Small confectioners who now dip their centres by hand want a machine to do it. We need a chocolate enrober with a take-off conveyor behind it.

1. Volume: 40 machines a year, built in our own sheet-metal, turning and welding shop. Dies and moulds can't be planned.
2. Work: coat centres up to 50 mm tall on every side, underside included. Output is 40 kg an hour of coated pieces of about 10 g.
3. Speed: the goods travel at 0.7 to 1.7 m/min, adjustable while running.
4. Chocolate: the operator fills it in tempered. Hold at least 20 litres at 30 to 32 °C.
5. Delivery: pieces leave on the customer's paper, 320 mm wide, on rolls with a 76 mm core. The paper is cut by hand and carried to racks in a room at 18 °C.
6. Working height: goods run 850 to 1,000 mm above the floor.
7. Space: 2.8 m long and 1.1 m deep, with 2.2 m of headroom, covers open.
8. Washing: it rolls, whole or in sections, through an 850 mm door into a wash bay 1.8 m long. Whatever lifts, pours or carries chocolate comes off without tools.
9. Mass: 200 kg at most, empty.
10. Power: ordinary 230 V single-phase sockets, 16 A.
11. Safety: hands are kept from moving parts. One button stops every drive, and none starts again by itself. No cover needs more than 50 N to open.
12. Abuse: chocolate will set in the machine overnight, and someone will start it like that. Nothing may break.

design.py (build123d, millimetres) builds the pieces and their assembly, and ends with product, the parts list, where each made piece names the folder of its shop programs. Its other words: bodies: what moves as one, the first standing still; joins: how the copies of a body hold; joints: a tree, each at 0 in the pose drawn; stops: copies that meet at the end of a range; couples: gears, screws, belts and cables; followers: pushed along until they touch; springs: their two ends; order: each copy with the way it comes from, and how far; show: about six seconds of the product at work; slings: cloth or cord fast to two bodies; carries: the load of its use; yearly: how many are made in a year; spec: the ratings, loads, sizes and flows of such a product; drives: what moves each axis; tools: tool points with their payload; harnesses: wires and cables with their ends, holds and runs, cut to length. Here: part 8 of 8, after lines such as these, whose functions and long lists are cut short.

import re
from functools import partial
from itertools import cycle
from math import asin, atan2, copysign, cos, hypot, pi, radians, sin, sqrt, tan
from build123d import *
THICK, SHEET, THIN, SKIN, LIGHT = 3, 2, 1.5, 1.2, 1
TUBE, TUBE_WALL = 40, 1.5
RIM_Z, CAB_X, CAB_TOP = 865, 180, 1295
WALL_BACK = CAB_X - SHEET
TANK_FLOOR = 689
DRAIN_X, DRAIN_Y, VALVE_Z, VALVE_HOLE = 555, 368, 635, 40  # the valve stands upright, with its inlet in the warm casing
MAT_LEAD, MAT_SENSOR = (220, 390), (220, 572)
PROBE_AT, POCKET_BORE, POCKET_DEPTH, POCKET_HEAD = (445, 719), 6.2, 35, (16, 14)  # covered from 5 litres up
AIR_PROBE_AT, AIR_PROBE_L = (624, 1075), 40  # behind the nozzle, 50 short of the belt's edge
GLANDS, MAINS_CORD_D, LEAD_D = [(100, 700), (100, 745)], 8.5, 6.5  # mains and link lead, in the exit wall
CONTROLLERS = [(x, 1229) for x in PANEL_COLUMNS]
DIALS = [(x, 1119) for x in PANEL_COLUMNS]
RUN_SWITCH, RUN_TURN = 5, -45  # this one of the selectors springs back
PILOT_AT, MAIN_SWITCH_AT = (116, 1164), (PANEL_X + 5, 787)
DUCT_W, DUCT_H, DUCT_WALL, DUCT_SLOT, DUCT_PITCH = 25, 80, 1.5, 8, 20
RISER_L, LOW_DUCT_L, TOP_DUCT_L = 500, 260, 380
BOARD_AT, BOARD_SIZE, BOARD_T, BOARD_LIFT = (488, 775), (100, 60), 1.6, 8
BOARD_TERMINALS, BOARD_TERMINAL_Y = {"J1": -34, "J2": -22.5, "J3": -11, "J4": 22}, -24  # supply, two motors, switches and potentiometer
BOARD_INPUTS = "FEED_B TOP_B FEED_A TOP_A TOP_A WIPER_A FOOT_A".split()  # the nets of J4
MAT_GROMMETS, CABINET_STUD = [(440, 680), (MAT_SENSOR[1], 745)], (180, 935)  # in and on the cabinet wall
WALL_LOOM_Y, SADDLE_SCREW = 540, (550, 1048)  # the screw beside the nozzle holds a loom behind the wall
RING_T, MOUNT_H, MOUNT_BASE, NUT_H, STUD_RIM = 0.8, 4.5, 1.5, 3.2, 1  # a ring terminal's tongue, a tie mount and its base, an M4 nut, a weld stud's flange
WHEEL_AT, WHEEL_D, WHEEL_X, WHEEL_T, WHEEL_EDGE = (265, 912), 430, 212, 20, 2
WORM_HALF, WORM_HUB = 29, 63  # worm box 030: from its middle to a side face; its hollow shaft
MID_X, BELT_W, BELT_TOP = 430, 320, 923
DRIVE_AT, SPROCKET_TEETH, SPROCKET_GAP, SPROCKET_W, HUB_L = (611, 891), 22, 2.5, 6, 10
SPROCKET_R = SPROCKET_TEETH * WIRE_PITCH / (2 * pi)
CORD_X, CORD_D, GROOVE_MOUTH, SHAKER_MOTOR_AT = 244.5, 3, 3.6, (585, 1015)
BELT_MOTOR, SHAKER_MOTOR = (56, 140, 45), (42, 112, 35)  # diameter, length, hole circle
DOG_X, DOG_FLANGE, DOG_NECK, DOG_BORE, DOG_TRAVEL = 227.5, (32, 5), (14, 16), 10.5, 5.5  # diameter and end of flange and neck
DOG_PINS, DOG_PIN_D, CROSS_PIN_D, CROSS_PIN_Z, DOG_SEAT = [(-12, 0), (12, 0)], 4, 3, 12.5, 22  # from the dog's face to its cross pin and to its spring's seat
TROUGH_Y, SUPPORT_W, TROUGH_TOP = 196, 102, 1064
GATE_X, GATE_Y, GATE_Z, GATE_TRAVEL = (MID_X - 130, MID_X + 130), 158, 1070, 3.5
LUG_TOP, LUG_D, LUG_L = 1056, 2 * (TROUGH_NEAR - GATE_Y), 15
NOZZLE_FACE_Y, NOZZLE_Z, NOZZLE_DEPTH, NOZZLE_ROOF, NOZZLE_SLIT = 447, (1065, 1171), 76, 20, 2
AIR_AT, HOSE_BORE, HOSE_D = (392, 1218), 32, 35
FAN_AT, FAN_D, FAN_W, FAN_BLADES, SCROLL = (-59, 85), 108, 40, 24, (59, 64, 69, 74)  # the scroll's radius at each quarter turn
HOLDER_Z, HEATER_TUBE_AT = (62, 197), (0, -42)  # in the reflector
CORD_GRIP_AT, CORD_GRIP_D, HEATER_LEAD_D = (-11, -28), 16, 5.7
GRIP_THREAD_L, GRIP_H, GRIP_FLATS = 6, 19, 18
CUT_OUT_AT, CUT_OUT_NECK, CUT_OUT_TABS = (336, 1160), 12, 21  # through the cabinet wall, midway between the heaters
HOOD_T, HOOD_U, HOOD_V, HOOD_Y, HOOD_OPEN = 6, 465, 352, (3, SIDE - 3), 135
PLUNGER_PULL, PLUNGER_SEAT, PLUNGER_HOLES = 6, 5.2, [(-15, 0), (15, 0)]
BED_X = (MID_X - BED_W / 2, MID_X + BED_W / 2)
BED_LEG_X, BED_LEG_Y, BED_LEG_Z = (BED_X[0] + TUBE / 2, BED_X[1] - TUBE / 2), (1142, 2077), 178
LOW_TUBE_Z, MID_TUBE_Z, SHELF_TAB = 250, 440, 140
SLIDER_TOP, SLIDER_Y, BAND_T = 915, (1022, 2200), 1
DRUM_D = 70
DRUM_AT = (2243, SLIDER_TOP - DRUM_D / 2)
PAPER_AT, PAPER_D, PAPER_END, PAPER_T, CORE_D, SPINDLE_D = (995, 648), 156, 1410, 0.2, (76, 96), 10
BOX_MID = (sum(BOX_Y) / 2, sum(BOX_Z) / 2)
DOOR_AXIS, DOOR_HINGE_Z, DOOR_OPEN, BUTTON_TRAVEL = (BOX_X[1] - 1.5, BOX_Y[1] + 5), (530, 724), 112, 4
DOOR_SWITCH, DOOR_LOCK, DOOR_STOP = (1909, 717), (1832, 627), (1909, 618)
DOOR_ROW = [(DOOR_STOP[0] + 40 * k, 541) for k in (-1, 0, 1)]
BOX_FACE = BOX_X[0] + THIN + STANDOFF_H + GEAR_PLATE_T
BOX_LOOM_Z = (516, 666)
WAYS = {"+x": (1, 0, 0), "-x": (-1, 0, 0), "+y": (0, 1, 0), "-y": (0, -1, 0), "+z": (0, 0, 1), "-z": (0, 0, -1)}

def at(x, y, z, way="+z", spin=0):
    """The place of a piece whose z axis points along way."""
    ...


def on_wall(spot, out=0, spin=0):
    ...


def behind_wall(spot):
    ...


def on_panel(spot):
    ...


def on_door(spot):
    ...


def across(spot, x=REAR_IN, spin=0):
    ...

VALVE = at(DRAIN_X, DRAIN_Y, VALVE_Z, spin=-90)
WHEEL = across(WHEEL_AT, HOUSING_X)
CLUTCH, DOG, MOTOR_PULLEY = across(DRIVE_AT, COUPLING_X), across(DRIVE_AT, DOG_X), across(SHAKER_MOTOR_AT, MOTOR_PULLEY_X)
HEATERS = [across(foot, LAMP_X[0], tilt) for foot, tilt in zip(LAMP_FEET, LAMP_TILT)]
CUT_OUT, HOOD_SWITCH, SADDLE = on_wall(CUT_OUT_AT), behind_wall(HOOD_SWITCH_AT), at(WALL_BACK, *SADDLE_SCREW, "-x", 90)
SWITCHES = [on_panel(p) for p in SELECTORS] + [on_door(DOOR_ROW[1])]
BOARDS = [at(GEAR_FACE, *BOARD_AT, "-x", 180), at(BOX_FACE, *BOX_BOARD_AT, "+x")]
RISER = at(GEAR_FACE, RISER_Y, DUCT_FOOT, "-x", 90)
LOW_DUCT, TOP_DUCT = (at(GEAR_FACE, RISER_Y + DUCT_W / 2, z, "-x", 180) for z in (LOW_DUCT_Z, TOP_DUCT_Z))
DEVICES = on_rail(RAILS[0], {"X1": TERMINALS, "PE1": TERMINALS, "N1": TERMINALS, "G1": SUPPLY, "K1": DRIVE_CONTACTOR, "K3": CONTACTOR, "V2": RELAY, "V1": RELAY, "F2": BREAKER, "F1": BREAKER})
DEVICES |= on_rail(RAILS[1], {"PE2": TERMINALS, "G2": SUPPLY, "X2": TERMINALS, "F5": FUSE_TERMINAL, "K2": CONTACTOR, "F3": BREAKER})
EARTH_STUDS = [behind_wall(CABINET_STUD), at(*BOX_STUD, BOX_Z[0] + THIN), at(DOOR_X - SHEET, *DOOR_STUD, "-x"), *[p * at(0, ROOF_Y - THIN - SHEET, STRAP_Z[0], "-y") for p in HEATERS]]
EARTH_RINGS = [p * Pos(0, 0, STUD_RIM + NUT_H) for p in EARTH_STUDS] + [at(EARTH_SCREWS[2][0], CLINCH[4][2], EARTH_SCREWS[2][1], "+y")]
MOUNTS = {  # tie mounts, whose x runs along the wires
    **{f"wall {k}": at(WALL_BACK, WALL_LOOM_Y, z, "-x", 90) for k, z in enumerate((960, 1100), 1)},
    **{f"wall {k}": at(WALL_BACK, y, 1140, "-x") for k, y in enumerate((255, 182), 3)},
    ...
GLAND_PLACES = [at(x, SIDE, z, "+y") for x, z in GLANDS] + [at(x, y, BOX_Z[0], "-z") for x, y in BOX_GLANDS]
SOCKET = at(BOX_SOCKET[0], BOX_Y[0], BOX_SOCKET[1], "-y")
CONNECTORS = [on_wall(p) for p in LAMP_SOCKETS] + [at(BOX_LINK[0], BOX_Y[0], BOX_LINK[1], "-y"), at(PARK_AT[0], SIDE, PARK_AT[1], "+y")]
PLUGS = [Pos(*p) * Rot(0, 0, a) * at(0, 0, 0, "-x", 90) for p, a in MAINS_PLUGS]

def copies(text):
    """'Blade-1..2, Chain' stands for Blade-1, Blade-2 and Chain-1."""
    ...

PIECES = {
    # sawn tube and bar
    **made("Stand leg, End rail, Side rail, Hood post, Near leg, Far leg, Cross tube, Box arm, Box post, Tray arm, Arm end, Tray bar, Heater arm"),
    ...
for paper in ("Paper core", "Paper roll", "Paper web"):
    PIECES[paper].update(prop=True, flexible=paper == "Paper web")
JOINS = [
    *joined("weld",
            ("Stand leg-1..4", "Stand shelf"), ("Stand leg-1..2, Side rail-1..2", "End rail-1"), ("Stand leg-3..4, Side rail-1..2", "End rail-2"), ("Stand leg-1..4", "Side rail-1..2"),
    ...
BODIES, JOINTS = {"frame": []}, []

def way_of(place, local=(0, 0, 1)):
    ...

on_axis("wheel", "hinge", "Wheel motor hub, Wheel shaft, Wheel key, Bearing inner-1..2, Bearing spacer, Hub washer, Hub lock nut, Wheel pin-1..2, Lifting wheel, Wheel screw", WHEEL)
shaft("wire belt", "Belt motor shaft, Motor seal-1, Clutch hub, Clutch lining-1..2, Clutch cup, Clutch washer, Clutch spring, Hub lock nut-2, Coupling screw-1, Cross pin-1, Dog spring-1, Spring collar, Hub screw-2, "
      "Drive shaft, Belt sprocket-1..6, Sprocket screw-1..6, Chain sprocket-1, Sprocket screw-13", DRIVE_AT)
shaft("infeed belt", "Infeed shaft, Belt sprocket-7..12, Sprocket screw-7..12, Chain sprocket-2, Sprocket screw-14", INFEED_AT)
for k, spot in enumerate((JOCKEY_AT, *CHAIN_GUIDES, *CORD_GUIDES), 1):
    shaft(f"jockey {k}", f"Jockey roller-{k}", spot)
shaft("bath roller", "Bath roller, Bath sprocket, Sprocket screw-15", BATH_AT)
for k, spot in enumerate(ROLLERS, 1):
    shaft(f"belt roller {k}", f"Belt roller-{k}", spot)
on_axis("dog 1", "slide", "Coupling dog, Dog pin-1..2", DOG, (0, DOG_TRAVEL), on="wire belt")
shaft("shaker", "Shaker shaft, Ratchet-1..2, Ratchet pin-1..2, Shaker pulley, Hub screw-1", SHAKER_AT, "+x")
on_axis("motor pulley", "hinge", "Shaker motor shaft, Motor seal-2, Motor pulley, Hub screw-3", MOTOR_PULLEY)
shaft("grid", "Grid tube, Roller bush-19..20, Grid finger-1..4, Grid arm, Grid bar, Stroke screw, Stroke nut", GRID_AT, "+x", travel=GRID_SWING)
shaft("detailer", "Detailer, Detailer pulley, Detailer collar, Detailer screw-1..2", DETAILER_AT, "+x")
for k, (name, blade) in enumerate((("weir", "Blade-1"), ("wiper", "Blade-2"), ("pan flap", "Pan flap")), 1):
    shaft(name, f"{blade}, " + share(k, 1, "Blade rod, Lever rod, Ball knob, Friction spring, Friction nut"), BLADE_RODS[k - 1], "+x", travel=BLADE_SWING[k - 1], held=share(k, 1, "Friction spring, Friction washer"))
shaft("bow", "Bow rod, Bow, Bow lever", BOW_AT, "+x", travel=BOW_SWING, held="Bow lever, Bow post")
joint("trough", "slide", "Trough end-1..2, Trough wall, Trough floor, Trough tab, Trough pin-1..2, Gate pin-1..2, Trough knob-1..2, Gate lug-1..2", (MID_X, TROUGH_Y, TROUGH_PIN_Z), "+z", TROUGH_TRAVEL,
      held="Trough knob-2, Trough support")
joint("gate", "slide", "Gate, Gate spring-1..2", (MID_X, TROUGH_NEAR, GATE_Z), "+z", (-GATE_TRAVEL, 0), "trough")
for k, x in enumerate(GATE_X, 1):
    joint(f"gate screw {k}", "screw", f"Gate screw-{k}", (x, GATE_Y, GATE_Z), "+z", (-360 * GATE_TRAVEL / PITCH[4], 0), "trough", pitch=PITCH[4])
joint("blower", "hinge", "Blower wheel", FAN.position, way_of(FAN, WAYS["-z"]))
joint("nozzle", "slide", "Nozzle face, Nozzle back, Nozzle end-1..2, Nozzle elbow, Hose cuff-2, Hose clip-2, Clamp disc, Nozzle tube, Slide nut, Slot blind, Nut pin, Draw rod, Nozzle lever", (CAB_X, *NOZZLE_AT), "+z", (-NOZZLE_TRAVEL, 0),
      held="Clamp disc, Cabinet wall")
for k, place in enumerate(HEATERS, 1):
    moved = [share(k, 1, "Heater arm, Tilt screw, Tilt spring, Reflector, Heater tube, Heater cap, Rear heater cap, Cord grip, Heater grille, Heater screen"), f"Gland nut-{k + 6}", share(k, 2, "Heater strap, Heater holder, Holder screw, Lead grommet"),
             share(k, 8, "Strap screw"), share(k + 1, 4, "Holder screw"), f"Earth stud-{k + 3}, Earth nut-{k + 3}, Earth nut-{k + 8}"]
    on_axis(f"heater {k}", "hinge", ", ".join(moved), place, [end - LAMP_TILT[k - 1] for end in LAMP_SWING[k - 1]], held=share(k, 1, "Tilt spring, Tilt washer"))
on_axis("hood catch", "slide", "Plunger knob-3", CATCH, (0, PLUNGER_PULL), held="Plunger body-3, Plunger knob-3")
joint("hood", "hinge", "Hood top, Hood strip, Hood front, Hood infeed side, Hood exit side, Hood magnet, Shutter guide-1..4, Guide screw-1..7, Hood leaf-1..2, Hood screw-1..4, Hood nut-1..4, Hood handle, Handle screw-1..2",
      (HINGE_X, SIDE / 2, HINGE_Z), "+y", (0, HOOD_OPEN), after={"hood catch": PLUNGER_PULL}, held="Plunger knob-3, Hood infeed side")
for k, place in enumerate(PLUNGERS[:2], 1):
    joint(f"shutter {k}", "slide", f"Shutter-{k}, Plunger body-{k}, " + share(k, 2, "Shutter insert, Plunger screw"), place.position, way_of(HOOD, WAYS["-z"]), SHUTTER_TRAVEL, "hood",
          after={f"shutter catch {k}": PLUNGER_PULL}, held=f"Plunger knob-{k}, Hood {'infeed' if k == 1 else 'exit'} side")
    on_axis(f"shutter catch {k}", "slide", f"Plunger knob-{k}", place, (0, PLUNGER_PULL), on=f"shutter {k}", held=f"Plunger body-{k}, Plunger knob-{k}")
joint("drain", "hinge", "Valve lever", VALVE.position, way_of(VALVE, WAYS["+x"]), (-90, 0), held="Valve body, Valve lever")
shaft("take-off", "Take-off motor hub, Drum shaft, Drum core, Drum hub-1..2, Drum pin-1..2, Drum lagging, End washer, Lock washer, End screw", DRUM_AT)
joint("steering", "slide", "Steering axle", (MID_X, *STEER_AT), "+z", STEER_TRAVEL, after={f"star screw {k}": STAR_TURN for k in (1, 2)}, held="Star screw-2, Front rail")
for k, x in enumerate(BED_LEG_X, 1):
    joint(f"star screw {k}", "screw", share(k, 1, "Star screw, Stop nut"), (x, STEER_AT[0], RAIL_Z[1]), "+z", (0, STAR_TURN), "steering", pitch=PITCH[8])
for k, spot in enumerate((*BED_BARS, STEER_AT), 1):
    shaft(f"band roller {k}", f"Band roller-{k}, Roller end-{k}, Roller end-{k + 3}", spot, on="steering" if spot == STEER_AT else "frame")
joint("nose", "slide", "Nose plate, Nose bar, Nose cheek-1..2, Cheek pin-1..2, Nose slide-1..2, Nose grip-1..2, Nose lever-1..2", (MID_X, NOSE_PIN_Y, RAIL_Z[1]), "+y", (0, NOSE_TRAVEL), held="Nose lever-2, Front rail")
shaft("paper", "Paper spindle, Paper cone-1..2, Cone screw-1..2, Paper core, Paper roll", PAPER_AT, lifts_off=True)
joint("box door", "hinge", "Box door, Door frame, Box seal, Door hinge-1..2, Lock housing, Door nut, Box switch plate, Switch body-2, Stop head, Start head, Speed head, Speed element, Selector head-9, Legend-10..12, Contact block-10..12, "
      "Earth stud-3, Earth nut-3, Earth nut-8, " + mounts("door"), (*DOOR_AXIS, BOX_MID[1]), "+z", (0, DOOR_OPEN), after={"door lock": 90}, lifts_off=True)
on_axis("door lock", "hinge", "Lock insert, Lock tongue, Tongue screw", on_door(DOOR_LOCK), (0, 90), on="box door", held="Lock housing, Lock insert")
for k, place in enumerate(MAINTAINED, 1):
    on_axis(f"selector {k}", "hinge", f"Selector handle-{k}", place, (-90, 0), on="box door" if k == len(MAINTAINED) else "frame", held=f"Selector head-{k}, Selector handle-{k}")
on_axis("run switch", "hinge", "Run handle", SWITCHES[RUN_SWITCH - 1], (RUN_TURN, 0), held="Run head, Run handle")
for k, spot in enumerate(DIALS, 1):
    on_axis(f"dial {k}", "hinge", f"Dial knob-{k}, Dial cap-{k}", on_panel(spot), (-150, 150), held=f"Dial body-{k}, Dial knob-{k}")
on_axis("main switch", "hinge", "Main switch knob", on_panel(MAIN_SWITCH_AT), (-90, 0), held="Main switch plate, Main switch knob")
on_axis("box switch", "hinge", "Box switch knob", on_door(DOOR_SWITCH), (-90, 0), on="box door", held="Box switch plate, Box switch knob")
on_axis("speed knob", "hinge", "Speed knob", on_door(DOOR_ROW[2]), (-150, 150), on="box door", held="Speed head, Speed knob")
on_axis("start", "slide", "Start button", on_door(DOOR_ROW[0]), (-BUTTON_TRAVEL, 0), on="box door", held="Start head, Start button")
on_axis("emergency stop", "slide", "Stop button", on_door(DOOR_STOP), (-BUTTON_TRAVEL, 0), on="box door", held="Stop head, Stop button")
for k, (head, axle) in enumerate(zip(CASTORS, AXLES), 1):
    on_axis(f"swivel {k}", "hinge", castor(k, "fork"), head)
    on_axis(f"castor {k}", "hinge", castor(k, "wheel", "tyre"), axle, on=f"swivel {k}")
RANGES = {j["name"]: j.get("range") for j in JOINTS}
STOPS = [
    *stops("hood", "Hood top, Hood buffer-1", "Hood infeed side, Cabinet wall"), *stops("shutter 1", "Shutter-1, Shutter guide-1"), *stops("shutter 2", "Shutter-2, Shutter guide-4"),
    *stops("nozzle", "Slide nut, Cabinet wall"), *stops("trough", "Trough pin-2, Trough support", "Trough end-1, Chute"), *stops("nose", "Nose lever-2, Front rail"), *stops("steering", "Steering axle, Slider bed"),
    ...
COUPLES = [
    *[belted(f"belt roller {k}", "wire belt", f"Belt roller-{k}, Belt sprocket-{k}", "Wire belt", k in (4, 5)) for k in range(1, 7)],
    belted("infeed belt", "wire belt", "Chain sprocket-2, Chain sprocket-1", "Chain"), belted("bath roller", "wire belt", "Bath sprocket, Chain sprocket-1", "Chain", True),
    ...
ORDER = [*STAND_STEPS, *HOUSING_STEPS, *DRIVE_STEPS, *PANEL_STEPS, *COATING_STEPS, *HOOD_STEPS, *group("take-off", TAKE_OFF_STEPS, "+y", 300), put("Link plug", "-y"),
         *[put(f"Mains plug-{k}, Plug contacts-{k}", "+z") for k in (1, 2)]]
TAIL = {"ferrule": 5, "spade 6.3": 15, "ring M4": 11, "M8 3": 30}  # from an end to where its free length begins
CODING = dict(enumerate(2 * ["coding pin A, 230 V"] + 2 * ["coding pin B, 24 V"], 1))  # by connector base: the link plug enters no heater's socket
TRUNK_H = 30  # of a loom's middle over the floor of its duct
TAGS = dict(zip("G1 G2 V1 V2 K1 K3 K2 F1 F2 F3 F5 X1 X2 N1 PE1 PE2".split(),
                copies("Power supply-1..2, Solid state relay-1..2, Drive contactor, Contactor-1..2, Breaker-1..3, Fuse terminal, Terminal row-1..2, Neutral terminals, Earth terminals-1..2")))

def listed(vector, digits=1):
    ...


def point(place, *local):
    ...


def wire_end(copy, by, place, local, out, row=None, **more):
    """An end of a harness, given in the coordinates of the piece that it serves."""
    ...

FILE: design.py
def rail_end(tag, side, poles=None):
    """The terminals on a rail device's top (1) or foot (-1)."""
    place, (wide, high, deep, count) = DEVICES[tag]
    spots = {str(k): (wide * ((k - 0.5) / count - 0.5), side * high / 2, 0.45 * deep) for k in poles or range(1, count + 1)}
    middle = [sum(c) / len(spots) for c in zip(*spots.values())]
    return wire_end(TAGS[tag], "ferrule", place, middle, "+y" if side > 0 else "-y", "+x", pins={k: point(place, *p) for k, p in spots.items()})


def rail_ends(side, *tags):
    return {f"{tag} {'top' if side > 0 else 'foot'}": rail_end(tag, side) for tag in tags}


def board_ends(k, *refs):
    return {ref: {"board": f"Speed board-{k}", "ref": ref, "at": point(BOARDS[k - 1], BOARD_TERMINALS[ref], BOARD_TERMINAL_Y - 4.5, BOARD_LIFT + BOARD_T + 5),
                  "out": listed(way_of(BOARDS[k - 1], WAYS["-y"]))} for ref in refs}


def ring_end(k, out):
    return wire_end(f"Earth nut-{k}" if k <= len(EARTH_STUDS) else "Panel nut-9", "ring M4", EARTH_RINGS[k - 1], (0, 0, 0), out, "+z")


def socket_end(k):
    return wire_end(f"Connector base-{k}", "ferrule", CONNECTORS[k - 1], (0, 0, -9), "-z", "+x", pitch=5, keyed=CODING[k])


def plug_end(k, plug, outlet, out, **more):
    return wire_end(f"Connector base-{k}", "heavy-duty 4", CONNECTORS[k - 1], outlet, out, drawn=plug, amps=10, keyed=CODING[k], **more)


def coil(centre, radii, angles):
    """Points of a cord that lies coiled on the floor; radius and angle run from their first value to their second."""
    steps = round((angles[1] - angles[0]) / 30)
    turns = [[a + (b - a) * k / steps for a, b in (radii, angles)] for k in range(steps + 1)]
    return [(round(centre[0] + r * cos(radians(a))), round(centre[1] + r * sin(radians(a))), 5) for r, a in turns]


class Loom:
    """A harness; a stretch without a stated free length takes the length of the way that it is led."""

    def __init__(self, name, after, ends):
        self.ends, self.holds, self.runs, self.wires, self.cables = ends, {}, [], [], []
        HARNESSES.append({"name": name, "after": after, **vars(self)})

    def place(self, item):
        if not isinstance(item, str):
            return Vector(item)
        spot = self.holds.get(item) or self.ends[item]
        return Vector(spot["at"]) + Vector(spot.get("out", (0, 0, 0))) * TAIL.get(spot.get("by", "ferrule"), 0)

    def hold(self, name, where, along, **more):
        self.holds[name] = {**more, "at": listed(where), "along": listed(WAYS.get(along, along), 4)}

    def gland(self, copy, k):
        self.hold("gland", point(GLAND_PLACES[k], 0, 0, 12), way_of(GLAND_PLACES[k]), by=copy)

    def tie(self, bundle, *names, aside=0):
        """The bundle lies on each mount's saddle, or on its base so far aside."""
        for name in names:
            self.hold(name, point(MOUNTS[name], 0, aside, (MOUNT_BASE if aside else MOUNT_H) + bundle / 2), way_of(MOUNTS[name], WAYS["+x"]), tie=f"Tie mount-{list(MOUNTS).index(name) + 1}")

    def run(self, *items, **more):
        via, stated, led = [items[0]], None, []
        for item in items[1:]:
            if isinstance(item, str):
                way = [self.place(p) for p in (via[-1], *led, item)]
                via += [stated or round(sum((b - a).length for a, b in zip(way, way[1:]))), *led, item]
                stated, led = None, []
            elif isinstance(item, int):
                stated = item
            else:
                led.append(listed(item))
        self.runs.append({"via": via, **more})

    def comb(self, name, frame, height, branches, ties=(), lone=None):
        """Leads ends through the nearest free slots to a trunk along frame's x, and gives its holds in turn. Two slots share a breakout; the lone end runs on to the next one."""
        plane, taken = Plane(frame), set()
        trunk = {tie: plane.to_local_coords(self.place(tie)).X for tie in ties}
        for end, *led in ([b] if isinstance(b, str) else b for b in branches):
            led = led or [self.place(end) + Vector(self.ends[end]["out"]) * 8]
            x, y, z = plane.to_local_coords(Vector(led[-1]))
            k = min((k for k in range(RISER_L // DUCT_PITCH) if (k, y > 0) not in taken), key=lambda k: abs((k + 0.5) * DUCT_PITCH - x))
            taken.add((k, y > 0))
            gap, breakout = (k + 0.5) * DUCT_PITCH, f"{name} {k // 2 + 1}"
            if not ties:
                led += [point(frame, gap, copysign(off, y), height + max(-8, min(8, z - height))) for off in (min(0.6 * abs(y), DUCT_W), 0.4 * DUCT_W)]
            if end == lone:
                breakout = min(trunk, key=lambda hold: abs(trunk[hold] - gap))
                led.append(point(frame, gap + copysign(DUCT_PITCH / 2, trunk[breakout] - gap), 0, height))
            else:
                trunk[breakout] = (k // 2 * 2 + 1) * DUCT_PITCH
                self.hold(breakout, point(frame, trunk[breakout], 0, height), way_of(frame, WAYS["+x"]))
            self.run(end, *led, breakout)
        return sorted(trunk, key=trunk.get)

    def wire(self, size, *chains):
        """A chain is a net, its amps and the pins that one wire after another links."""
        for net, amps, pins in chains:
            pins = pins.split(", ")
            self.wires += [[net, a, b, size, amps] for a, b in zip(pins, pins[1:])]

    def cable(self, kind, d, start, end, cores):
        """A core is its net, colour and amps; the cores take each end's pins in turn."""
        pins = [list(self.ends[name].get("pins", "123")) for name in (start, end)]
        self.cables.append({"kind": kind, "d": d, "from": start, "to": end, "cores": [[net, a, b, colour, amps] for (net, colour, amps), a, b in zip(cores, *pins)]})


def mains(live, amps, neutral="N"):
    return [(live, "brown", amps), (neutral, "blue", amps), ("PE", "green-yellow", 0)]


def signal(*nets):
    return [(net, colour, 0.001) for net, colour in zip(nets, ("brown", "white", "green"))]


HARNESSES = []
PANEL_ENDS = {
    "Q1": wire_end("Switch body-1", "ferrule", on_panel(MAIN_SWITCH_AT), (0, 0, -45), "-z", "+y", pitch=8),
    **{f"S{k}": wire_end(f"Contact block-{k}", "ferrule", place, (0, 0, -45), "-z", "+y", pitch=12) for k, place in enumerate(SWITCHES[:-1], 1)},
    "R1": wire_end("Dial body-2", "solder", on_panel(DIALS[1]), (0, 0, -22), "-z", "+y", pitch=5),
    "H1": wire_end("Pilot lamp-1", "lead", on_panel(PILOT_AT), (0, 0, -25), "-z"),
    "panel earth": ring_end(6, "+x")}
UPPER_ENDS = {**rail_ends(1, "F1", "F2", "V1", "V2", "K3", "K1", "G1", "N1", "PE1", "X1"), **board_ends(1, "J2", "J1", "J3")}
LOWER_ENDS = {"V1 foot": rail_end("V1", -1, [1]), "N1 foot": rail_end("N1", -1, range(2, 7)), **rail_ends(-1, "F1", "F2", "V2", "K3", "K1", "G1", "PE1")}

loom = Loom("Cabinet loom", "Panel screw-1", {
    **PANEL_ENDS, **UPPER_ENDS, **LOWER_ENDS, **board_ends(1, "J4"), "housing earth": ring_end(1, "-y"), "X3": socket_end(1), "X4": socket_end(2), "X7": socket_end(4),
    **{f"A{k}": wire_end(f"Controller-{k}", "ferrule", on_panel(p), (16, 0, -84), "-z", "+y", pitch=6.2) for k, p in enumerate(CONTROLLERS, 1)},
    "M1": wire_end("Wheel motor-1", "lead", WHEEL, (108, 80, -WORM_HALF), "-y"),
    "M2": wire_end("Belt motor-1", "lead", on_wall(DRIVE_AT), (2 - BELT_MOTOR[0] / 2, 0, -80), "-x"),
    "M3": wire_end("Shaker motor-1", "lead", on_wall(SHAKER_MOTOR_AT), (2 - SHAKER_MOTOR[0] / 2, 0, -60), "-x"),
    "M4": wire_end("Blower-1", "lead", behind_wall(AIR_AT), (-80, FAN_AT[0] - 1, FAN_AT[1] - 20), "-x"),
    "F4": wire_end("Heater cut-out-1", "spade 6.3", CUT_OUT, (0, 0, -CUT_OUT_TABS), "-z", "+y", pitch=12),
    "B3": wire_end("Hood switch-1", "lead", HOOD_SWITCH, (10, 8, 10), "+z")})
loom.tie(9, "wall 1", "wall 2")
loom.hold("saddle", (WALL_BACK - MOUNT_H - 4.5, WALL_LOOM_Y, SADDLE_SCREW[1]), "+z", tie="Loom saddle-1")
loom.tie(5, "gearbox", "wall 3", "wall 4")
riser = loom.comb("riser", RISER, TRUNK_H, [*PANEL_ENDS, ("F4", (125, 320, 1156), (160, 285, 1142), "wall 3", "wall 4", (160, 160, 1140), (142, 150, 1140))])
upper = loom.comb("upper", TOP_DUCT, TRUNK_H, [*UPPER_ENDS, "J4", ("housing earth", (170, 180, 912), (150, 177, 888)),
                                               ("M1", (83, 367, 975), (83, 334, 952), (83, 329, 935), "gearbox", (86, 329, 900), (102, 333, 886), (122, 335, 884))])
lower = loom.comb("lower", LOW_DUCT, TRUNK_H, LOWER_ENDS, lone="PE1 foot")
loom.run(*riser, **{"in": "Riser duct-1"})
loom.run("riser 5", upper[0])
loom.run(*upper, **{"in": "Upper duct-1"})
loom.run(riser[0], point(RISER, 22, 0, TRUNK_H), point(LOW_DUCT, 0, 0, TRUNK_H), lower[0])
loom.run(*lower, **{"in": "Lower duct-1"})
loom.run(riser[-1], (125, 112, 1205), (85, 108, 1229), "A1")
loom.run(riser[-1], (133, 110, 1222), "A2")
loom.run(riser[-1], (145, 110, 1220), "X3")
loom.run(upper[-1], (130, 545, 853), (100, 562, 891), "M2")
loom.run(upper[-1], (145, 543, 860), (168, 545, 905), "wall 1", "saddle", "wall 2", cover="grey spiral")
loom.run("wall 1", (152, 556, 972), (108, 592, 960), "X7", cover="grey sleeve")
loom.run("wall 1", (158, 538, 985), (128, 542, 1012), "M3", cover="grey sleeve")
loom.run("wall 2", (163, 540, 1132), (135, 530, 1185), (145, 524, 1214), "X4", cover="grey sleeve")
loom.run("wall 2", (163, 535, 1128), (113, 505, 1158), "M4", cover="grey sleeve")
loom.run("wall 2", (163, 543, 1128), (138, 572, 1143), (143, 607, 1143), "B3", cover="grey sleeve")
loom.wire("1.5 mm2 brown", ("L", 5.2, "X1 top.4, Q1.1"), ("L1", 5.2, "Q1.3, F1 top.1, F2 top.1"))
loom.wire("1.5 mm2 blue", ("N", 5.2, "X1 top.5, Q1.2"), ("N1", 5.2, "Q1.4, N1 foot.6"))
loom.wire("1.5 mm2 green-yellow", *[("PE", 0, pins) for pins in ("X1 top.6, PE1 top.1", "PE1 foot.4, housing earth.1", "PE1 foot.5, panel earth.1")])

loom.wire("0.75 mm2 green-yellow", ("PE", 0, "PE1 foot.3, G1 foot.1"), *[("PE", 0, f"PE1 top.{k}, {load}.3") for k, load in enumerate(("X1 top", "X4", "M4", "M1", "X3"), 2)])
loom.wire("0.75 mm2 blue", ("N1", 0.5, "N1 foot.2, G1 foot.2"), ("N1", 0.1, "N1 top.6, A1.2, A2.2, H1.2"), ("N1", 0.3, "N1 top.3, M4.2"), ("N1", 0.9, "N1 top.4, M1.2"),
          ("N1", 1.8, "N1 foot.3, K3 foot.2"), *[("HEATER N", 0.9, f"K3 top.2, {load}.2") for load in ("X3", "X4")])
loom.wire("0.75 mm2 black", ("HEAT", 4, "S1.1, S4.1, F1 foot.1, K3 top.3"), ("HOOD SHUT", 1.8, "K3 foot.3, V2 foot.1"), ("CONTROL", 0.1, "H1.1, S1.2, A1.1, A2.1"), ("TANK", 2.2, "S4.2, V1 foot.1"),
          ("AIR HEAT", 1.8, "V2 foot.2, F4.1"), ("HOOD", 1.8, "F4.2, S2.1, S3.1"), ("HEATER 1", 0.9, "S2.2, X3.1"), ("HEATER 2", 0.9, "S3.2, X4.1"),
          ("DRIVE", 1.2, "G1 foot.3, F2 foot.1, K1 foot.5"), ("RUN", 1.2, "K1 top.5, S6.1, S7.1"), ("WHEEL", 0.9, "S6.2, M1.1"), ("BLOWER", 0.3, "S7.2, M4.1"))
loom.wire("0.75 mm2 red", ("SUPPLY", 3.7, "G1 top.1, K1 top.2"), ("+24V", 3.7, "K1 foot.2, J1.2"), ("MOTOR_A", 1.7, "J2.1, M2.1"), ("MOTOR_B", 1.9, "J3.1, M3.1"))
loom.wire("0.75 mm2 white", ("GND", 3.7, "G1 top.3, J1.1"), ("OUT_A", 1.7, "J2.2, M2.2"), ("OUT_B", 1.9, "J3.2, M3.2"))
loom.wire("0.5 mm2 violet", ("SUPPLY", 0.1, "G1 top.2, S5.1"), ("STOP 1", 0.1, "S5.2, X1 top.1"), ("STOP 2", 0.1, "X1 top.2, K1 top.1"), ("GND", 0.2, "K3 foot.1, K1 foot.1, G1 top.4"),
          ("STOP 1", 0.1, "X7.1, K1 foot.3, X1 top.1"), ("STOP 1", 0.1, "S5.2, X7.2"), ("AIR COOL", 0.1, "A2.6, K3 top.1"), *[(f"RELAY {k} {leg}", 0.02, f"A{k}.{pin + 2}, V{k} top.{pin}") for k in (1, 2) for pin, leg in enumerate("AB", 1)],
          *[(net, 0.001, f"J4.{k}, {pin}") for k, (net, pin) in enumerate(zip(BOARD_INPUTS, ("S9.1", "S9.2", "S8.1", "S8.2", "R1.3", "R1.2", "R1.1")), 1)])
loom.wire("0.34 mm2 grey", ("SUPPLY", 0.1, "G1 top.2, B3.1"), ("HOLD", 0.1, "B3.2, K1 top.3"), ("SUPPLY", 0.1, "K1 top.2, B3.3"), ("AIR LIMIT", 0.1, "B3.4, A2.5"))

MAT_ENDS = {"N1": rail_end("N1", -1, [1]), "V1": rail_end("V1", -1, [2])}
loom = Loom("Mat lead", "Panel screw-1", {**MAT_ENDS, "E1": wire_end("Heating mat-1", "lead", at(*MAT_LEAD, MAT_GROMMETS[0][1]), (0, 0, 0), "+y")})
loom.tie(4.5, "mat")
lower = loom.comb("lower", LOW_DUCT, TRUNK_H / 2, MAT_ENDS)
loom.run(*lower, "mat", cover="white sleeve", **{"in": "Lower duct-1"})
loom.run("mat", (158, 430, 680), *[(x, *MAT_GROMMETS[0]) for x in (168, 205)], (MAT_LEAD[0], 425, 680), "E1")
loom.wire("0.75 mm2 silicone brown", ("MAT", 2.2, "V1.2, E1.1"))
loom.wire("0.75 mm2 silicone blue", ("N1", 2.2, "N1.1, E1.2"))

loom = Loom("Sensor loom", "Panel screw-1", {
    **{f"A{k}": wire_end(f"Controller-{k}", "ferrule", on_panel(p), (-16, 9.3, -84), "-z", "+y", pitch=6.2) for k, p in enumerate(CONTROLLERS, 1)},
    "R2": wire_end("Dial body-1", "solder", on_panel(DIALS[0]), (0, 0, -22), "-z", "+y", pitch=5),
    "B1": wire_end("Tank probe-1", "lead", on_wall(PROBE_AT, -SHEET), (0, 0, -22), "-z"),
    "B2": wire_end("Air probe-1", "M8 3", on_wall(AIR_PROBE_AT), (0, 0, -10), "-z"),
    "M4": wire_end("Blower-1", "lead", behind_wall(AIR_AT), (-35, FAN_AT[0] + 35, FAN_AT[1]), "+y")})
loom.tie(8, "roof 2", "roof 3", "roof 4", "roof 5", "end 1")
loom.tie(4, "panel", "roof 1", "end 2", "end 3", "end 4", "end 5", "end 6", "probe")
loom.run("A1", (48, 120, 1240), (58, 175, 1282), "roof 2", "roof 3", "roof 4", "roof 5", (56, 612, 1280), (26, 638, 1225), "end 1", "end 2", "end 3", (28, 641, 815), "end 4",
         (122, 641, 790), "end 5", (138, 628, 723), (154, 572, 719), "probe", (140, 492, 721), (128, 468, 719), (136, 448, 719), "B1")
loom.run("A2", (98, 120, 1242), (64, 175, 1282), "roof 2")
loom.run("R2", (58, 52, 1122), (28, 48, 1142), (20, 12, 1168), "panel", (22, 12, 1235), (55, 42, 1282), "roof 1", "roof 2")
loom.run("roof 3", (64, 395, 1280), (90, 425, 1240), "M4")
loom.run("end 1", (24, 635, 1120), (33, 638, 1085), "end 6", "B2")
for start, end, nets in (("A1", "B1", ("TANK A", "TANK B", "TANK SENSE")), ("A2", "B2", ("AIR A", "AIR B", "AIR SENSE")), ("R2", "M4", ("FAN FOOT", "FAN SPEED", "FAN TOP"))):
    loom.cable("3x0.14 screened grey cable", 3.8, start, end, signal(*nets))

loom = Loom("Mat sensor lead", "Panel screw-1", {
    "A1": wire_end("Controller-1", "ferrule", on_panel(CONTROLLERS[0]), (-16, -9.3, -84), "-z", "+y", pitch=6.2),
    "B4": wire_end("Heating mat-1", "lead", at(*MAT_SENSOR, MAT_GROMMETS[1][1]), (-15, 0, 0), "-x")})
loom.tie(4, "roof 2", "roof 3", "roof 4", "roof 5", "end 1", "end 2", "end 3", "end 5", aside=-6.5)
loom.tie(4, "end 4", aside=6.5)
loom.run("A1", (52, 118, 1226), (66, 172, 1280), "roof 2", "roof 3", "roof 4", "roof 5", (63, 614, 1282), (33, 640, 1225), "end 1", "end 2", "end 3", (34, 643, 821), "end 4",
         (128, 643, 795), "end 5", (138, 628, 730), (133, 600, 735), (146, 575, 745), *[(x, *MAT_GROMMETS[1]) for x in (165, 190)], "B4")
loom.cable("3x0.14 screened grey cable", 3.8, "A1", "B4", signal("MAT A", "MAT B", "MAT SENSE"))

UPPER_ENDS = {**rail_ends(1, "PE2", "G2", "X2", "F5", "K2", "F3"), **board_ends(2, "J1", "J2", "J4")}
LOWER_ENDS = rail_ends(-1, "PE2", "G2", "F5", "K2", "F3")
loom = Loom("Box loom", "@box door", {
    **UPPER_ENDS, **LOWER_ENDS, "X5": socket_end(3), "box earth": ring_end(2, "-x"), "door earth": ring_end(3, "-y"),
    "X6": wire_end("Mains socket-1", "ferrule", SOCKET, (0, 0, -28), "-z", "+x", pitch=9),
    "Q2": wire_end("Switch body-2", "ferrule", on_door(DOOR_SWITCH), (0, -20, -33), "-y", "+x", pitch=8),
    "S12": wire_end("Contact block-12", "ferrule", on_door(DOOR_STOP), (10, 0, -35), "+x", "+y", pitch=6),
    **{tag: wire_end(copy, "ferrule", on_door(p), (0, 20, -35), "+y", "+x", pitch=6) for tag, copy, p in zip(("S11", "S10", "R3"), ("Contact block-11", "Contact block-10", "Speed element-1"), DOOR_ROW)}})
loom.tie(8, "plate 1", "plate 2", "side 1", "door 1")
loom.tie(12, "plate 3", "plate 4", "side 2", "door 2")
loom.hold("corner", (505, 1976, 668), "+z")
loom.hold("door row", (606, 1925, 584), "+y")
lower, upper = (loom.comb(name, at(BOX_FACE, BOX_MID[0] - 4 * DUCT_PITCH, z, "+x"), MOUNT_H + bundle / 2, ends, ties)
                for name, z, bundle, ends, ties in zip(("lower", "upper"), BOX_LOOM_Z, (8, 12), (LOWER_ENDS, UPPER_ENDS), (("plate 1", "plate 2"), ("plate 3", "plate 4"))))
loom.run("box earth", (525, 1825, 486), (505, 1812, 508), *lower, (503, 1976, 522), "side 1", "corner", *upper[::-1], (510, 1808, 662), (550, 1822, 640), (556, 1820, 620), "X5")
loom.run("X6", (553, 1842, 692), (535, 1842, 668), upper[0])
loom.run("corner", (508, 1976, 712), "side 2", 175, (585, 1968, 722), (615, 1955, 690), "door 2", (618, 1953, 595), "door row", (608, 1885, 588), (622, 1875, 610), "door 1", (615, 1880, 665), (602, 1905, 675), "Q2")
loom.run("door 1", (625, 1868, 660), (628, 1852, 668), "door earth")
loom.run("door row", (600, 1875, 578), "S11")
loom.run("door row", (600, 1910, 578), "S10")
loom.run("door row", (600, 1946, 578), "R3")
loom.run("door row", (600, 1940, 595), (600, 1938, 616), "S12")
loom.wire("1.5 mm2 brown", ("L", 6, "X2 top.1, Q2.1"), ("L2", 6, "Q2.3, F3 top.1"), ("FUSED", 6, "G2 foot.3, F3 foot.1, X6.1"))
loom.wire("1.5 mm2 blue", ("N", 6, "X2 top.2, Q2.2"), ("N2", 6, "Q2.4, X6.2, G2 foot.2"))
loom.wire("1.5 mm2 green-yellow", *[("PE", 0, pins) for pins in ("X2 top.3, PE2 top.5", "PE2 top.3, X6.3", "PE2 top.4, door earth.1", "PE2 foot.3, box earth.1")])
loom.wire("0.75 mm2 green-yellow", ("PE", 0, "PE2 top.2, X5.3"), ("PE", 0, "PE2 foot.4, G2 foot.1"))
loom.wire("0.5 mm2 red", ("SUPPLY", 1, "G2 top.1, S12.1"), ("READY", 1, "S11.1, S12.2, K2 top.2"), ("+24V", 1, "S11.2, K2 top.1, K2 foot.2, J1.2"), ("MOTOR_A", 0.9, "J2.1, F5 foot.1"), ("MOTOR FUSED", 0.9, "F5 top.1, X2 top.5"))
loom.wire("0.5 mm2 white", ("GND", 0.9, "G2 top.3, J1.1"), ("GND", 0.1, "G2 top.4, K2 foot.1"), ("OUT_A", 0.9, "J2.2, X2 top.6"))
loom.wire("0.5 mm2 violet", ("STOP 1", 0.1, "S12.3, X5.1"), ("STOP 2", 0.1, "S12.4, X5.2"),
          *[(net, 0.001, f"J4.{k}, {pin}") for k, (net, pin) in enumerate(zip(BOARD_INPUTS[2:], ("S10.1", "S10.2", "R3.3", "R3.2", "R3.1")), 3)])

loom = Loom("Enrober cord", "Gland nut-1", {"X1": rail_end("X1", -1, (4, 5, 6)), "plug": wire_end("Mains plug-1", "mould", PLUGS[0], (0, 0, 80), "+z")})
loom.gland("Gland-1", 0)
loom.run("X1", (140, 406, 695), (110, 439, 675), (100, 520, 690), "gland", 2515, (100, 735, 660), (100, 837, 422), (100, 883, 300), (110, 925, 140), (188, 905, 25), (300, 820, 5), (411, 745, 5), (546, 705, 5), (690, 690, 5),
         *coil((797, 835), (152, 140), (-85, 215)), (760, 722, 12), (825, 742, 18), "plug")
loom.cable("3x1.5 orange PUR cable", MAINS_CORD_D, "X1", "plug", mains("L", 5.2))

loom = Loom("Take-off cord", "Gland nut-3", {"X2": rail_end("X2", -1, (1, 2, 3)), "plug": wire_end("Mains plug-2", "mould", PLUGS[1], (0, 0, 80), "+z")})
loom.gland("Gland-2", 2)
loom.run("X2", 96, "gland", 3440, (530, 1880, 410), (575, 1800, 365), (638, 1692, 310), (648, 1605, 226), (632, 1540, 125), (650, 1492, 45), *coil((775, 1550), (112, 170), (230, 1255)), "plug")
loom.cable("3x1.5 orange PUR cable", MAINS_CORD_D, "X2", "plug", mains("L", 6))

loom = Loom("Link lead", "Gland nut-2", {"X1": rail_end("X1", -1, (1, 2, 3)), "X5": plug_end(3, "Link plug-1", (0, 0, 82), "+z")})
loom.gland("Lead gland-1", 1)
loom.run("X1", (143, 427, 700), (128, 464, 692), (100, 560, 740), "gland", 1365, (140, 900, 690), (BED_X[0] - 6, BED_LEG_Y[0], 620), (230, 1270, 490), (290, 1335, 405), (400, 1480, 405), (500, 1625, 500), (550, 1660, 590), "X5")
loom.cable("3x0.75 black PUR cable", LEAD_D, "X1", "X5", mains("STOP 1", 0.1, "STOP 2"))

loom = Loom("Take-off motor lead", "Pad screw-1", {"X2": rail_end("X2", -1, (5, 6)), "M5": wire_end("Take-off motor-1", "lead", across(DRUM_AT, BED_X[0]), (-120, -66, -28), "-y")})
loom.gland("Lead gland-2", 3)
loom.hold("cross tube", (310, BED_LEG_Y[1] + TUBE / 2 + 4, MID_TUBE_Z), "+x", tie="Cross tube-3")
for k, z in enumerate((520, 615, 710), 1):
    loom.hold(f"leg {k}", (BED_LEG_X[0], BED_LEG_Y[1] + TUBE / 2 + 4, z), "+z", tie="Far leg-1")
loom.run("X2", 97, "gland", 365, (508, 1975, 408), (455, 2075, 404), (395, 2108, 418), "cross tube", 128, "leg 1", "leg 2", "leg 3", 124, "M5")
loom.cable("2x0.75 grey PUR cable", LEAD_D, "X2", "M5", [("MOTOR FUSED", "red", 0.9), ("OUT_A", "black", 0.9)])

for k, (place, outside) in enumerate(zip(HEATERS, ((185, (230, 108, 1150), (230, 86, 1132), (235, 67, 1155), (248, 72, 1192)), (215, (230, 524, 1145), (228, 546, 1122), (232, 566, 1150), (246, 566, 1198)))), 1):
    loom = Loom(f"Heater lead {k}", f"Tilt screw-{k}", {
        "plug": plug_end(k, f"Heater plug-{k}", (0, -30, 51), "-y", fitted_in_place=True, after=f"Heater knob-{2 * k}"), "earth": ring_end(k + 3, "+y"),
        "jacket": {"by": "strip", "body": f"heater {k}", "at": point(place, *CORD_GRIP_AT, 14), "along": listed(way_of(place))},
        "near": wire_end(f"Heater holder-{2 * k - 1}", "ferrule", place, (-11, -34, HOLDER_Z[0] - 8), "-z"),
        "far": wire_end(f"Heater holder-{2 * k}", "ferrule", place, (-13, -18, HOLDER_Z[1] - 8), "-z")})
    loom.hold("grip", point(place, *CORD_GRIP_AT, (GRIP_THREAD_L - GRIP_H) / 2), "+x", by=f"Cord grip-{k}")
    loom.run("plug", *outside, "grip", "jacket")
    loom.run("jacket", point(place, -11, -28, 32), "near", cover="white sleeve")
    loom.run("jacket", point(place, -22, -18, 48), point(place, -22, -17, 155), "far", cover="white sleeve", dressed=True)
    loom.run("jacket", point(place, -6, -32, 34), point(place, 1, -31, 46), point(place, 1, -20, 44), "earth")
    loom.cable("3x0.75 red silicone cable", HEATER_LEAD_D, "plug", "jacket", mains(f"HEATER {k}", 0.9, "HEATER N"))
    for pin, (net, colour, amps), end in zip("123", mains(f"HEATER {k}", 0.9, "HEATER N"), ("near", "far", "earth")):
        loom.wire(f"0.75 mm2 silicone {colour}", (net, amps, f"jacket.{pin}, {end}.1"))

WIRE_SPEED, BAND_SPEED = 96, 60  # degrees a second
CLUTCH_TORQUE, DRY_CLUTCH_TORQUE = 3, 4.6  # N m that reach the drive shaft of the motor's 10: as the clutch is set, and if its linings run dry
RUN = {"wheel": 270, "wire belt": WIRE_SPEED, "shaker": 1200, "blower": 18000, "take-off": WIRE_SPEED * SPROCKET_R / (DRUM_D / 2), "paper": WIRE_SPEED * SPROCKET_R / (PAPER_D / 2)}

product = {
    "name": "Chocolate enrober with take-off conveyor",
    "yearly": 40,
    "pieces": PIECES, "bodies": BODIES, "joins": JOINS, "joints": JOINTS, "stops": STOPS, "couples": COUPLES,
    "followers": [{"joint": "grid", "between": copies("Grid bar, Ratchet-1"), "toward": -1},
                  {"joint": "gate", "between": copies("Gate, Gate screw-1..2"), "toward": 1}],
    "springs": [{"copy": f"Gate spring-{k}", "from": ["trough", [x, GATE_Y, LUG_TOP]], "to": ["gate", [x, GATE_Y, GATE_Z]]} for k, x in enumerate(GATE_X, 1)]
    + [{"copy": "Dog spring-1", "from": ["wire belt", point(DOG, 0, 0, DOG_SEAT)], "to": ["dog 1", point(DOG, 0, 0, DOG_FLANGE[1])]}],
    "slings": [["Air hose-1", "frame", "nozzle"]],
    "drives": [
        {"joint": "wheel", "by": copies("Wheel motor, Wheel motor hub"), "rated": 13, "peak": 21, "speed": RUN["wheel"], "brake": False},
        {"joint": "wire belt", "by": copies("Belt motor, Belt motor shaft"), "rated": CLUTCH_TORQUE, "peak": CLUTCH_TORQUE, "speed": WIRE_SPEED, "brake": False},
        {"joint": "shaker", "by": copies("Shaker motor, Shaker motor shaft"), "rated": 0.4, "peak": 0.6, "speed": RUN["shaker"], "brake": False},  # the round belt pulls 14 N, and slips at 21
        {"joint": "blower", "by": copies("Blower, Blower wheel"), "rated": 0.13, "peak": 0.25, "speed": RUN["blower"], "brake": False},
        {"joint": "take-off", "by": copies("Take-off motor, Take-off motor hub"), "rated": 5, "peak": 12, "speed": BAND_SPEED, "brake": False}],
    "tools": [{"on": "Wire belt-1", "at": [MID_X, TROUGH_Y, BELT_TOP], "payload_kg": 4},
              {"on": "Take-off belt-1", "at": [MID_X, sum(SLIDER_Y) / 2, SLIDER_TOP + BAND_T], "payload_kg": 8},
              {"on": "Lifting wheel-1", "at": [WHEEL_X + WHEEL_T / 2, WHEEL_AT[0] + 150, WHEEL_AT[1]], "payload_kg": 0.6}],
    # Enrober, 230 V, 5.2 A: cord, main switch Q1, two C6 breakers. F1 feeds the heat: S1 the two controllers and the pilot lamp, relay V1 and S4 the mat (500 W),
    # contactor K3, relay V2, cut-out F4, S2 and S3 the heaters (200 W each). F2 feeds the 24 V supply G1 and contactor K1, which switches S6 (wheel, 90 W), S7 (blower, 60 W) and the speed board;
    # S8 and dial R1 run the belts, S9 the shaker and detailer, and dial R2 sets the blower.
    # Run switch S5 springs back. It pulls in K1 through the link lead and the second break contact of emergency stop S12, and K1 holds itself through hood switch B3 and a pole of its own.
    # So nothing starts by itself after the hood, the stop or a loss of mains, and with the hood open the drives run only while S5 is held.
    # The wheel motor's thermal protector, once open, stays so until S6 or K1 takes its voltage off.
    # That loop runs on the enrober's own 24 V, so the wheel stirs with the take-off stopped or off the mains. With the take-off rolled away, the link plug goes into X7, whose pins are bridged, and Q1 is the emergency switch.
    # K3 cuts both leads of the heaters, whatever V2 does; its coil is fed through B3's second contact and A2's limit contact (45 C at air probe B2). F4, in the hood's air, backs both up.
    # A1 reads the chocolate (B1) and the mat (B4), and keeps the mat within 2 K over the set point, so that the tank's floor can't take the temper out.
    # Take-off, 230 V, 0.3 A (6 A with its spare socket in use): cord, switch Q2, breaker F3, 24 V supply G2. Start S11 pulls in K2, which holds itself
    # through the first contact of S12 and feeds the second speed board (S10, R3); so the stop halts the drives of both units until S11 and S5 are worked again.
    # Slow fuses guard the windings: 2 A on the board for belts and shaker, 1 A in terminal F5 for the take-off; the slip clutch guards the wire belts when chocolate has set.
    "harnesses": HARNESSES,
    "carries": [{"on": ["Stand shelf-1"], "newtons": 200}, {"on": ["Bed shelf-1"], "newtons": 200}, {"on": ["Tank-1"], "newtons": 310}],  # 25 l of chocolate
    "order": ORDER,
    "show": [{"move": {"drain": -90, "main switch": -90, "box switch": -90, **{name: ends[0] for name, ends in RANGES.items() if name.startswith("selector")}, "nozzle": -70, "hood catch": PLUNGER_PULL}, "seconds": 1},
             {"move": {"hood": HOOD_OPEN}, "seconds": 1.8},
             {"move": {"hood catch": 0, "start": -BUTTON_TRAVEL, "run switch": RUN_TURN}, "seconds": 0.4},
             {"move": {"start": 0, "run switch": 0, **{name: 0.4 * speed for name, speed in RUN.items()}}, "seconds": 0.4, "steady": True},
             {"move": {name: 2.4 * speed for name, speed in RUN.items()}, "seconds": 2, "steady": True}],
    "spec": {
        "size": [2530, None, 1900],
        "grams": 144000,
        "volts": 230, "watts": 1300,
        "hot": {"Heating mat-1": 55, "Heater tube-1": 600, "Heater tube-2": 600},
        "mates": [["Control panel-1", "22 hole", point(SWITCHES[1], 0, 0, 0), [0, -1, 0]], ["Control panel-1", "cutout 48", point(on_panel(CONTROLLERS[0]), 0, 0, 0), [0, -1, 0]],
                  ["Bearing housing-1", "housing seat 6002"], ["Wheel shaft-1", "shaft seat 6002"], ["Valve body-1", "G3/4 port", point(VALVE, 0, 0, -31), [0, 0, -1]],
                  ["Bearing housing-1", "worm box 030 drive", point(WHEEL, 0, 0, 0), [1, 0, 0]], ["Wheel motor-1", "worm box 030", point(WHEEL, 0, 0, 0), [1, 0, 0]]],
        "loads": [{"joint": "wheel", "newton_metres": 13}, {"joint": "wire belt", "newton_metres": DRY_CLUTCH_TORQUE}, {"joint": "take-off", "newton_metres": 5}],
        "flows": [{"of": "chocolate", "bar": 0.02, "in": [DRAIN_X, DRAIN_Y, TANK_FLOOR - 4], "out": point(VALVE, 0, 0, -28), "open": {"drain": 0}, "shut": {"drain": -90}, "bore": 18},
                  {"of": "air", "bar": 0.004, "in": [CAB_X + 5, *AIR_AT], "out": [MID_X, NOZZLE_FACE_Y + 5, NOZZLE_Z[0] + 12], "bore": 2}],
    },
}
